We keep getting asked for a way to bring cooling water into ultra-high-vacuum chambers, one line in and one out, through a single small port. It's for labs and equipment builders who cool a crucible, a target or a crystal holder. Think of a CF flange with two fluid lines through it. Count on 300 a year, and a works cost under 130 euros, or we can't match the catalogue houses. We're an ordinary vacuum hardware shop: CNC lathes and mills, sheet work, TIG and orbital welding, a brazing furnace, cleaning and helium testing, plus the usual stockists, platers, foundries and laser cutters.

It bolts to a standard CF40 port: 70 mm flange, six M6 on 58.7 mm, flat copper gasket 48.15 x 37 x 2 mm, standard bolt set for a 12.7 mm flange. The port necks are 34.8 mm in bore and up to 45 mm long. Customers use 1/4 inch (6.35 mm) tube on both sides. Inside, they connect the load on the bench before it all goes in, with hand tools and no welding, and they change loads now and then. Their open spanners have heads about 30 mm wide. Outside, some use their own fittings and some butt weld, so give them at least 50 mm to work on. Nothing should reach more than 140 mm in from the sealing face or 125 mm out from the back of the flange.

It should carry away 1 kW with the water warming by 10 K, at up to 8 bar. Chambers run at 1e-9 mbar and get baked at 250 C with the lines dry. The load's tubes may tug sideways with 10 N. Customers check the bolted joint with helium from outside, and they need to get the old gasket out without scratching anything.

The designer's answer:

**What the water and the vacuum ask for**

One kilowatt at 10 K rise needs 1000 / (4186 x 10) = 0.024 kg/s, or 1.4 l/min, through each line. The tube's outside is fixed at 6.35 mm, so the wall is my choice. A 0.89 mm wall leaves a 4.57 mm bore, 16.4 mm² in area, and the water runs at about 1.5 m/s. A 1.24 mm wall would push that to 2 m/s.

Pressure hardly matters. At 10 bar the hoop stress is 1.0 x 4.57 / (2 x 0.89) = 2.6 MPa. I rate the lines at 10 bar and test them at 15.

The sideways tug matters more. It acts at the end of the farther connection, about 127 mm from where the tube is held. That gives 10 x 127 = 1270 N mm on a section modulus of 18.4 mm³, or 69 MPa. Annealed 316L yields at about 170 MPa. A 0.51 mm wall would raise the stress to about 100 MPa, so 0.89 mm suits both flow and bending.

The 250 C bake rules out ordinary rubber seals. Everything is austenitic stainless steel, apart from silver on the nuts' threads.

**Joining a customer's tube inside the chamber**

The customer wants hand tools, no welding and a joint that comes apart. A metal face-seal coupling is the cleanest vacuum joint, but each load tube would need a gland welded on. Its 1/4 inch nut is also about 19 mm across flats, which leaves less room in this port.

A two-ferrule compression fitting takes a square-cut tube as it is. Its nut is 14.28 mm across flats. Tightening it 1 1/4 turns past finger tight advances it 1.25 x 1.27 = 1.6 mm and swages two ferrules on to the tube. At finger tight the nut has 2.7 mm of thread ahead of the body and 4.9 mm between it and the hexagon, so there is room for that.

Tightening takes roughly 15 N m, an estimate still to be tested. Carried by the line's own tube, that would be 15 000 / (2 x 18.4) = 408 MPa in shear, and the tube would twist. The fitting's body therefore has a 12.7 mm hexagon for a second spanner, which keeps the torque off the welds.

**Two nuts through a 34.8 mm hole**

Each nut measures 16.5 mm over its corners. Side by side on lines 20 mm apart, the pair spans 36.5 mm and will not enter the port. Nor could a spanner turn either nut, because its head reaches 15 mm from the nut's axis and the other nut's corner stands at 11.8 mm.

I stagger the fittings by 50 mm. Beside the nearer nut there is now only the other line's bare tube, 20 - 3.2 = 16.8 mm from the nut's axis, and the spanner clears it by 1.8 mm. The farther body begins 16.4 mm beyond the end of the nearer nut, so the spanner can lean a little.

Lines 18 mm apart would span 34.5 mm and just slip straight into a 34.8 mm neck of any length. But the other tube would then stand 14.8 mm from the nut's axis, inside the spanner's head. I keep 20 mm. The nuts go in one behind the other, with the flange tilted about 3 degrees while both are in the neck. Their facing ends are 37.3 mm apart, so the span drops to 36.5 x cos 3° - 37.3 x sin 3° = 34.5 mm.

The nearer body starts 42 mm from the sealing face, which puts its hexagon at 50 mm, beyond a 45 mm neck. Once the flange is seated, only tube and the body's 11 mm round neck remain inside the port.

**One tube length, unbroken**

A fitting on each face of the flange would add water joints. Instead each tube runs unbroken from the outside to its fitting, and the flange never touches water. The outer ends are plain, for the customer's own fitting or a butt weld.

Both tubes are 171 mm long. The stagger therefore appears outside too, where the ends stand 61 and 111 mm from the back of the flange. Cutting one shorter would save 50 mm of tube and add a second item to stock.

**Welding without trapping gas**

The tubes pass through 6.5 mm holes, which accept 1/4 inch tube at its largest, 6.48 mm. Welded on the air side, each hole would become a narrow gap 11.5 mm long that bleeds gas into the chamber. Welded on both sides, it would seal in a pocket that no leak test can reach. So the weld goes on the vacuum side only, and the gap stays open to air.

A thin tube against a thick flange melts unevenly. A trench round each hole leaves a lip 0.85 mm thick, close to the tube's wall.

At the other end, the tube sits in the fitting's socket with a fillet weld all round. It stands 1.5 mm off the socket's floor, so that the weld can shrink.

**The flange**

The port and gasket fix most of the sealing side: a knife edge on 41.9 mm, 0.65 mm below the face, in a 48.3 mm recess. Two slots, 2 mm wide and 1 mm deep, run from the recess to the rim between bolt holes. They let helium in to the gasket and give a pick access to its edge.

At 300 a year no die or casting pattern pays. The flange is turned from 304L bar, with the whole sealing side cut in one chucking so that edge, recess and face run true together. Bolt holes, tube holes, slots and trenches follow on the mill. The bar is a low-inclusion grade, because inclusions drawn out along a bar would run straight through the flange's thickness.

**What we buy**

The tube is seamless 316L, bought cut and deburred. Body, ferrules and nut come as one complete 316 stainless fitting from a single maker, cleaned for vacuum, with silver on the nut's thread against galling. The 130 euro limit decides this: making our own would mean turning, hardening and proving ferrules for only 600 fittings a year.

**Order of assembly**

1. Take nuts and ferrules off the bodies and clean everything.
2. Weld each tube into its body in a jig that sets the 1.5 mm gap, with argon in the bore.
3. Pass the plain ends through the flange from the sealing side. The bodies are too big for the holes, so this is the only way round.
4. Tack the lines parallel in a jig, shield the knife edge and weld each tube to its lip.
5. Clean, helium test and pressure test.
6. Fit front ferrules, back ferrules and nuts, finger tight, then cap and bag.

**Check against the brief**

- CF40 port, bolts and gasket: met, with six 6.7 mm holes on 58.7 mm, 12.7 mm thickness and a 48.3 mm recess for the 48.15 mm gasket.
- 34.8 mm neck up to 45 mm long: met, with the flange tilted on the way in.
- Reach inside, 140 mm at most: met, 126 mm.
- Reach outside, 125 mm at most with 50 mm to work on: met, 111 and 61 mm.
- 30 mm spanner heads: met, with 1.8 mm to spare.
- Hand tools, no welding, loads can be changed: met. Nut and ferrules stay on the old tube, so a new tube needs new ones. The body's cone is used again, and its tightness after several loads is still to be tested.
- 1 kW at 10 K: met by calculation, 1.5 m/s in the tube, which costs about 0.03 bar per line.
- 8 bar: to be tested, at 15 bar on every unit's tubes and welds. The ferrule joints are made later, so the customer has to test those.
- 10 N sideways: met by calculation, 69 MPa.
- 1e-9 mbar and the 250 C bake: to be tested, at my rating of 1e-10 mbar and 300 C.
- Helium check: met by the two slots, which reach the gasket's edge.
- Gasket removal: not met yet. The slots end level with the gasket's underside, 1 mm down, so a pick can't get under it. They must go down to about 1.5 mm, the recess's full depth.
- 130 euros: not costed. Prices for parts, machining, welding and testing must be added up before release. Bought fittings, one tube length and a flange without special tooling serve it.

Some weak spots stay open. Each line has a socket weld and a ferrule joint between water and vacuum, and the ferrule joint depends on the customer counting turns, as there is no hard stop. A gap gauge to check the pull-up has to be specified. The sockets hold water, so lines must be blown dry before a bake; a trial must show that this empties them. A 34.8 mm neck longer than 50 mm takes in the nearer hexagon with almost no clearance, and beyond about 60 mm it meets the nut; such ports need a 37 mm bore. A nicked knife edge scraps the flange, with both lines welded to it.

design.py (build123d, millimetres) builds the pieces and their assembly, and ends with product, the parts list, where each made piece names the folder of its shop programs.

FILE: design.py
"""Two-line liquid and gas feedthrough: 1/4 inch tubes welded through a CF40 flange, with compression fittings."""
from math import cos, radians, sin, tan

from build123d import *


# Flange: CF40 to ISO 3669, for a flat copper gasket and six M6 bolts
FLANGE_D, FLANGE_T, RIM_CHAMFER = 70, 12.7, 0.5
RIM_GROOVE_W, RIM_GROOVE_DEPTH = 0.7, 0.5
BOLTS, BOLT_CIRCLE, BOLT_HOLE = 6, 58.7, 6.7
HOLE_CHAMFER = 0.2
RECESS_D, FLOOR_DEPTH = 48.3, 1.2
KNIFE_D, KNIFE_DEPTH, KNIFE_ANGLE = 41.9, 0.65, 20
ROOT_W = 0.8  # the flank ends in a flat of the turning tool's width, clear of the gasket
ROOT_DEPTH = KNIFE_DEPTH + ((RECESS_D - KNIFE_D) / 2 - ROOT_W) * tan(radians(KNIFE_ANGLE))
SLOT_L, SLOT_W, SLOT_DEPTH = 13, 2, 1  # leak-check slots, from the recess to the rim
LIP_D, TRENCH_W, TRENCH_DEPTH = 8.2, 1.5, 1  # a trench leaves a weld lip about as thin as the tube's wall

# Lines: standard 1/4 inch instrument tube, bought cut to length and deburred
TUBE_D, TUBE_L = 6.35, 171
TUBE_WALL = 0.89
TUBE_HOLE = 6.5  # takes 1/4 inch tube to ASTM A269, 6.48 at the largest
# A spanner on the nearer nut clears the other line. The nuts span 36.5 over their corners: the port is 37 or more
# in bore, or it is 34.8 in bore and 60 long at most, and they pass it one after the other.
TUBE_SPACING, STAGGER = 20, 50
STANDOFF = 42  # from the sealing face to the nearer fitting

# Fitting: a standard two-ferrule socket-weld union for 1/4 inch tube, bought complete and drawn before swaging
# Its body: thread 7/16-20 UNF, 1/2 inch spanner
THREAD_D, THREAD_PITCH = 11.11, 1.27
BODY_L, BODY_AF, BODY_HEX_L, NECK_D, NECK_L = 26.2, 12.7, 8, 11, 8
RELIEF_D, RELIEF_W = 9.4, 2.5
HEX_CHAMFER_ANGLE, EDGE = 30, 0.3
SOCKET_DEPTH, WELD_GAP = 7, 1.5  # the tube stands off the socket's floor (ASME B31.3), so that the weld can shrink
BODY_BORE, SEAT_DEPTH, CONE_D, CONE_ANGLE = 4.8, 7.8, 8.3, 20
TUBE_AT = SOCKET_DEPTH - WELD_GAP
THREAD_START = NECK_L + BODY_HEX_L + RELIEF_W
THREAD_CHAMFER = (THREAD_D - RELIEF_D) / 2
CONE_L = (CONE_D - TUBE_HOLE) / 2 / tan(radians(CONE_ANGLE))

# Its ferrules: each thin nose bears with its edge on a steeper cone, which closes it on the user's tube.
# The exact swaging profiles belong to the fitting's maker, who rates the pull-up
FERRULE_D, FRONT_NOSE_D, BACK_NOSE_D = 9.2, 7, 7.1
FRONT_L, FRONT_ANGLE, MOUTH_D = 4.8, 15, 8.3
BACK_L, BACK_ANGLE, BACK_WAIST_D, BACK_RIM_L = 2.3, 30, 8, 0.9
LEAD_IN = 0.4  # guides the user's tube into the back ferrule
TAPER_L = (FERRULE_D - FRONT_NOSE_D) / 2 / tan(radians(FRONT_ANGLE))
MOUTH_L = (MOUTH_D - TUBE_HOLE) / 2  # the front ferrule's rear cone, of 45 degrees
BACK_NOSE_L = (BACK_WAIST_D - BACK_NOSE_D) / 2 / tan(radians(BACK_ANGLE))

# Its nut: 7/16-20 UNF, 9/16 inch spanner
NUT_L, NUT_AF, CROWN_D, CROWN_L, CROWN_R, NUT_HOLE = 12.7, 14.28, 13.8, 2.5, 0.8, 6.6
NUT_THREAD_L, NUT_CORE, NUT_DEPTH = 8, 9.9, 10
POCKET_D, POCKET_L = 9.4, 1  # centres the back ferrule

# Finger tight, from the body's weld end: each piece bears on the one before.
# Thread and gap leave room for the 1 1/4 turns more that swage the ferrules on to the user's tube.
FRONT_AT = BODY_L - (CONE_D - FRONT_NOSE_D) / 2 / tan(radians(CONE_ANGLE))
BACK_AT = FRONT_AT + FRONT_L - (MOUTH_D - BACK_NOSE_D) / 2
NUT_AT = BACK_AT + BACK_L - NUT_DEPTH

TILT, ROLL = 13, 5


def hex_corner(af):
    """Radius over a hexagon's corners, and the length of the chamfer from there down to its flats."""
    r = af / 2 / cos(radians(30))
    return r, (r - af / 2) * tan(radians(HEX_CHAMFER_ANGLE))


def make_flange():
    """The sealing face is z = 0; the vacuum is toward +z."""
    with BuildPart() as flange:
        with BuildSketch(Plane.XZ):
            Polygon((0, -FLANGE_T), (FLANGE_D / 2, -FLANGE_T), (FLANGE_D / 2, 0), (RECESS_D / 2, 0),
                    (RECESS_D / 2, -ROOT_DEPTH), (RECESS_D / 2 - ROOT_W, -ROOT_DEPTH), (KNIFE_D / 2, -KNIFE_DEPTH),
                    (KNIFE_D / 2, -FLOOR_DEPTH), (0, -FLOOR_DEPTH), align=None)
            chamfer(vertices().group_by(Axis.X)[-1], RIM_CHAMFER)
            with Locations((FLANGE_D / 2, -FLANGE_T / 2)):
                Rectangle(2 * RIM_GROOVE_DEPTH, RIM_GROOVE_W, mode=Mode.SUBTRACT)
        revolve(axis=Axis.Z)
        with PolarLocations(BOLT_CIRCLE / 2, BOLTS):
            Hole(BOLT_HOLE / 2)
        chamfer(edges(Select.LAST).filter_by(GeomType.CIRCLE), HOLE_CHAMFER)
        with BuildSketch():
            with PolarLocations(BOLT_CIRCLE / 2, 2, start_angle=90):
                Rectangle(SLOT_L, SLOT_W)
        extrude(amount=-SLOT_DEPTH, mode=Mode.SUBTRACT)
        with BuildSketch(Plane.XY.offset(-FLOOR_DEPTH)):
            with PolarLocations(TUBE_SPACING / 2, 2):
                Circle(LIP_D / 2 + TRENCH_W)
                Circle(LIP_D / 2, mode=Mode.SUBTRACT)
        extrude(amount=-TRENCH_DEPTH, mode=Mode.SUBTRACT)
        with PolarLocations(TUBE_SPACING / 2, 2):
            Hole(TUBE_HOLE / 2)
        chamfer(edges(Select.LAST).filter_by(GeomType.CIRCLE), HOLE_CHAMFER)
    return flange.part


def make_tube():
    """The end in the fitting is z = 0."""
    with BuildPart() as tube:
        with BuildSketch():
            Circle(TUBE_D / 2)
            Circle(TUBE_D / 2 - TUBE_WALL, mode=Mode.SUBTRACT)
        extrude(amount=-TUBE_L)
    return tube.part


def make_body():
    """The weld end is z = 0."""
    corner, cut = hex_corner(BODY_AF)
    hex_end = NECK_L + BODY_HEX_L
    with BuildPart() as body:
        with BuildSketch(Plane.XZ):
            Polygon((TUBE_HOLE / 2 + EDGE, 0), (NECK_D / 2 - EDGE, 0), (NECK_D / 2, EDGE), (NECK_D / 2, NECK_L),
                    (BODY_AF / 2, NECK_L), (corner, NECK_L + cut), (corner, hex_end - cut), (BODY_AF / 2, hex_end),
                    (RELIEF_D / 2, hex_end), (RELIEF_D / 2, THREAD_START),
                    (THREAD_D / 2, THREAD_START + THREAD_CHAMFER), (THREAD_D / 2, BODY_L - THREAD_CHAMFER),
                    (RELIEF_D / 2, BODY_L), (CONE_D / 2, BODY_L), (TUBE_HOLE / 2, BODY_L - CONE_L),
                    (TUBE_HOLE / 2, BODY_L - SEAT_DEPTH), (BODY_BORE / 2, BODY_L - SEAT_DEPTH),
                    (BODY_BORE / 2, SOCKET_DEPTH), (TUBE_HOLE / 2, SOCKET_DEPTH), (TUBE_HOLE / 2, EDGE), align=None)
        revolve(axis=Axis.Z)
        with BuildSketch():
            RegularPolygon(BODY_AF / 2, 6, major_radius=False)
        extrude(amount=BODY_L, mode=Mode.INTERSECT)
    return body.part


def make_front_ferrule():
    """The nose is z = 0."""
    with BuildPart() as ferrule:
        with BuildSketch(Plane.XZ):
            Polygon((TUBE_HOLE / 2, 0), (FRONT_NOSE_D / 2, 0), (FERRULE_D / 2, TAPER_L), (FERRULE_D / 2, FRONT_L),
                    (MOUTH_D / 2, FRONT_L), (TUBE_HOLE / 2, FRONT_L - MOUTH_L), align=None)
        revolve(axis=Axis.Z)
    return ferrule.part


def make_back_ferrule():
    """The nose is z = 0."""
    with BuildPart() as ferrule:
        with BuildSketch(Plane.XZ):
            Polygon((TUBE_HOLE / 2, 0), (BACK_NOSE_D / 2, 0), (BACK_WAIST_D / 2, BACK_NOSE_L),
                    (BACK_WAIST_D / 2, BACK_L - BACK_RIM_L), (FERRULE_D / 2, BACK_L - BACK_RIM_L), (FERRULE_D / 2, BACK_L),
                    (TUBE_HOLE / 2 + LEAD_IN, BACK_L), (TUBE_HOLE / 2, BACK_L - LEAD_IN), align=None)
        revolve(axis=Axis.Z)
    return ferrule.part


def make_nut():
    """The threaded mouth is z = 0."""
    corner, cut = hex_corner(NUT_AF)
    hex_end, pocket = NUT_L - CROWN_L, NUT_DEPTH - POCKET_L
    with BuildPart() as nut:
        with BuildSketch(Plane.XZ):
            Polygon((THREAD_D / 2 + EDGE, 0), (NUT_AF / 2, 0), (corner, cut), (corner, hex_end - cut),
                    (NUT_AF / 2, hex_end), (CROWN_D / 2, hex_end), (CROWN_D / 2, NUT_L), (NUT_HOLE / 2 + EDGE, NUT_L),
                    (NUT_HOLE / 2, NUT_L - EDGE), (NUT_HOLE / 2, NUT_DEPTH), (POCKET_D / 2, NUT_DEPTH),
                    (POCKET_D / 2, pocket), (NUT_CORE / 2, pocket - EDGE),
                    (NUT_CORE / 2, NUT_THREAD_L), (THREAD_D / 2, NUT_THREAD_L), (THREAD_D / 2, EDGE), align=None)
            fillet(vertices().group_by(Axis.Y)[-1].sort_by(Axis.X)[-1], CROWN_R)
        revolve(axis=Axis.Z)
        with BuildSketch():
            RegularPolygon(NUT_AF / 2, 6, major_radius=False)
        extrude(amount=NUT_L, mode=Mode.INTERSECT)
    return nut.part


if __name__ == "__main__":
    height = FLANGE_D / 2 * cos(radians(TILT)) - RIM_CHAMFER * sin(radians(TILT))
    pose = Pos(0, 0, height) * Rot(0, 90 + TILT, 0) * Rot(0, 0, 90 + ROLL)
    lines = [pose * Pos(-TUBE_SPACING / 2, 0, STANDOFF), pose * Pos(TUBE_SPACING / 2, 0, STANDOFF + STAGGER)]
    tube, body, front, back, nut = make_tube(), make_body(), make_front_ferrule(), make_back_ferrule(), make_nut()
    assembly = Compound(children=[
        pose * make_flange(),  # Flange-1
        *[line * Pos(0, 0, TUBE_AT) * tube for line in lines],  # Tube
        *[line * body for line in lines],  # Fitting body
        *[line * Pos(0, 0, FRONT_AT) * front for line in lines],  # Front ferrule
        *[line * Pos(0, 0, BACK_AT) * back for line in lines],  # Back ferrule
        *[line * Pos(0, 0, NUT_AT) * nut for line in lines],  # Nut
    ])

    def on(place, z):
        return list((place * Pos(0, 0, z)).position)

    def both(*pieces):
        return [f"{piece}-{n}" for piece in pieces for n in (1, 2)]

    def lies_loose(ferrule, at, travel, after):
        """A ferrule is captive under its nut, and comes out once that is off."""
        return {"name": ferrule, "type": "slide", "on": "weldment", "moves": ferrule, "at": at, "axis": inward,
                "range": [0, travel], "comes_out": True, "after": after}

    inward = list(pose.z_axis.direction)
    outward = list(-pose.z_axis.direction)
    numbered = list(enumerate(lines, 1))
    thread = {"d": THREAD_D, "pitch": THREAD_PITCH}
    off = round(360 * (BODY_L - NUT_AT) / THREAD_PITCH)  # degrees from finger tight until a nut is off
    product = {
        "name": "CF40 two-line liquid and gas feedthrough",
        "yearly": 300,
        "pieces": {
            # Of low-inclusion bar for vacuum work, listed by grade alone
            "Flange": {"folder": "flange", "material": "stainless steel 304L", "finish": "stainless steel"},
            "Tube": {"bought": f"seamless instrument tube {TUBE_D} x {TUBE_WALL} x {TUBE_L}, ASTM A269",
                     "material": "stainless steel 316L", "finish": "stainless steel"},
            # The four parts of a fitting come from one maker, cleaned for vacuum; its nuts and ferrules are sold as spares
            "Fitting body": {"bought": "body of a 1/4 inch two-ferrule socket-weld union, type SS-400-6-4W",
                             "material": "stainless steel 316", "finish": "stainless steel",
                             "threads": [{**thread, "male": True, "from": [0, 0, THREAD_START], "to": [0, 0, BODY_L]}]},
            "Front ferrule": {"bought": "1/4 inch front ferrule, type SS-403-1",
                              "material": "stainless steel 316", "finish": "stainless steel"},
            "Back ferrule": {"bought": "1/4 inch back ferrule, case hardened, type SS-404-1",
                             "material": "stainless steel 316", "finish": "stainless steel"},
            "Nut": {"bought": "1/4 inch tube fitting nut with silver-plated thread, type SS-402-1",
                    "material": "stainless steel 316", "finish": "stainless steel", "inside": "silver",
                    "threads": [{**thread, "male": False, "from": [0, 0, 0], "to": [0, 0, NUT_THREAD_L]}]},
        },
        "bodies": {"weldment": ["Flange-1"],
                   **{f"{piece.lower()} {n}": [f"{piece}-{n}"] for n in (1, 2) for piece in ("Nut", "Back ferrule", "Front ferrule")}},
        # A jig sets the socket gaps and holds the lines parallel at their lengths for tacking. The TIG welds go all round,
        # with argon in the bore, and on the vacuum side only, so that no gap traps gas. Each weldment is helium tested,
        # and pressure tested at 1.5 times its rating. The beads are not drawn
        "joins": [[f"Tube-{n}", other, "weld"] for n in (1, 2) for other in ("Flange-1", f"Fitting body-{n}")],
        "joints": [joint for n, line in numbered for joint in (
            {"name": f"nut {n}", "type": "screw", "on": "weldment", "moves": f"nut {n}", "at": on(line, NUT_AT),
             "axis": inward, "pitch": THREAD_PITCH, "range": [0, off], "comes_out": True},
            lies_loose(f"back ferrule {n}", on(line, BACK_AT), FRONT_L, {f"nut {n}": off}),
            lies_loose(f"front ferrule {n}", on(line, FRONT_AT), CONE_L, {f"nut {n}": off, f"back ferrule {n}": FRONT_L}))],
        "stops": [{"joint": f"nut {n}", "at": 0, "between": [f"Nut-{n}", f"Back ferrule-{n}"]} for n in (1, 2)],
        "order": [*[{"group": f"line {n}", "steps": [{"put": [f"Tube-{n}"]},
                                                     {"put": [f"Fitting body-{n}"], "from": inward, "travel": 20}]}
                    for n in (1, 2)],
                  {"put": ["Flange-1"]},
                  *[{"put": [f"@line {n}"], "from": inward, "travel": TUBE_L} for n in (1, 2)],
                  *[{"put": both(piece), "from": inward, "travel": length}
                    for piece, length in (("Front ferrule", FRONT_L), ("Back ferrule", BACK_L), ("Nut", NUT_L))]],
        "show": [{"move": {"nut 1": 1080}, "seconds": 1.5}, {"move": {"nut 2": 1080}, "seconds": 1.5},
                 {"move": {"nut 1": 0}, "seconds": 1.5}, {"move": {"nut 2": 0}, "seconds": 1.5}],
        "stands": False, "mounted": ["Flange-1"], "part_of": "vacuum chamber",
        "spec": {
            "mates": [["Flange-1", "CF40 flange", on(pose, 0), inward],
                      *[[f"Tube-{n}", "tube 6.35", on(line, TUBE_AT - TUBE_L), outward] for n, line in numbered],
                      *[[f"Nut-{n}", "compression fitting 1/4", on(line, NUT_AT + NUT_L), inward] for n, line in numbered]],
            "vacuum": ["Flange-1", *both("Tube", "Fitting body", "Front ferrule", "Back ferrule", "Nut")],
            "wetted": both("Tube", "Fitting body", "Front ferrule"),
            "meets": ["water", "N2", "Ar"], "mbar": 1e-10, "bake_c": 300, "bar": 10, "grams": 430,
            # Each line ends at the body's tube seat, where the user's tube takes over
            "flows": [{"of": "water", "bar": 10, "bore": 4.3,
                       "in": on(line, TUBE_AT - TUBE_L + 1), "out": on(line, BODY_L - SEAT_DEPTH)} for line in lines],
            "loads": [{"in": copy, "bar": 10} for copy in both("Tube", "Fitting body")],
        },
    }
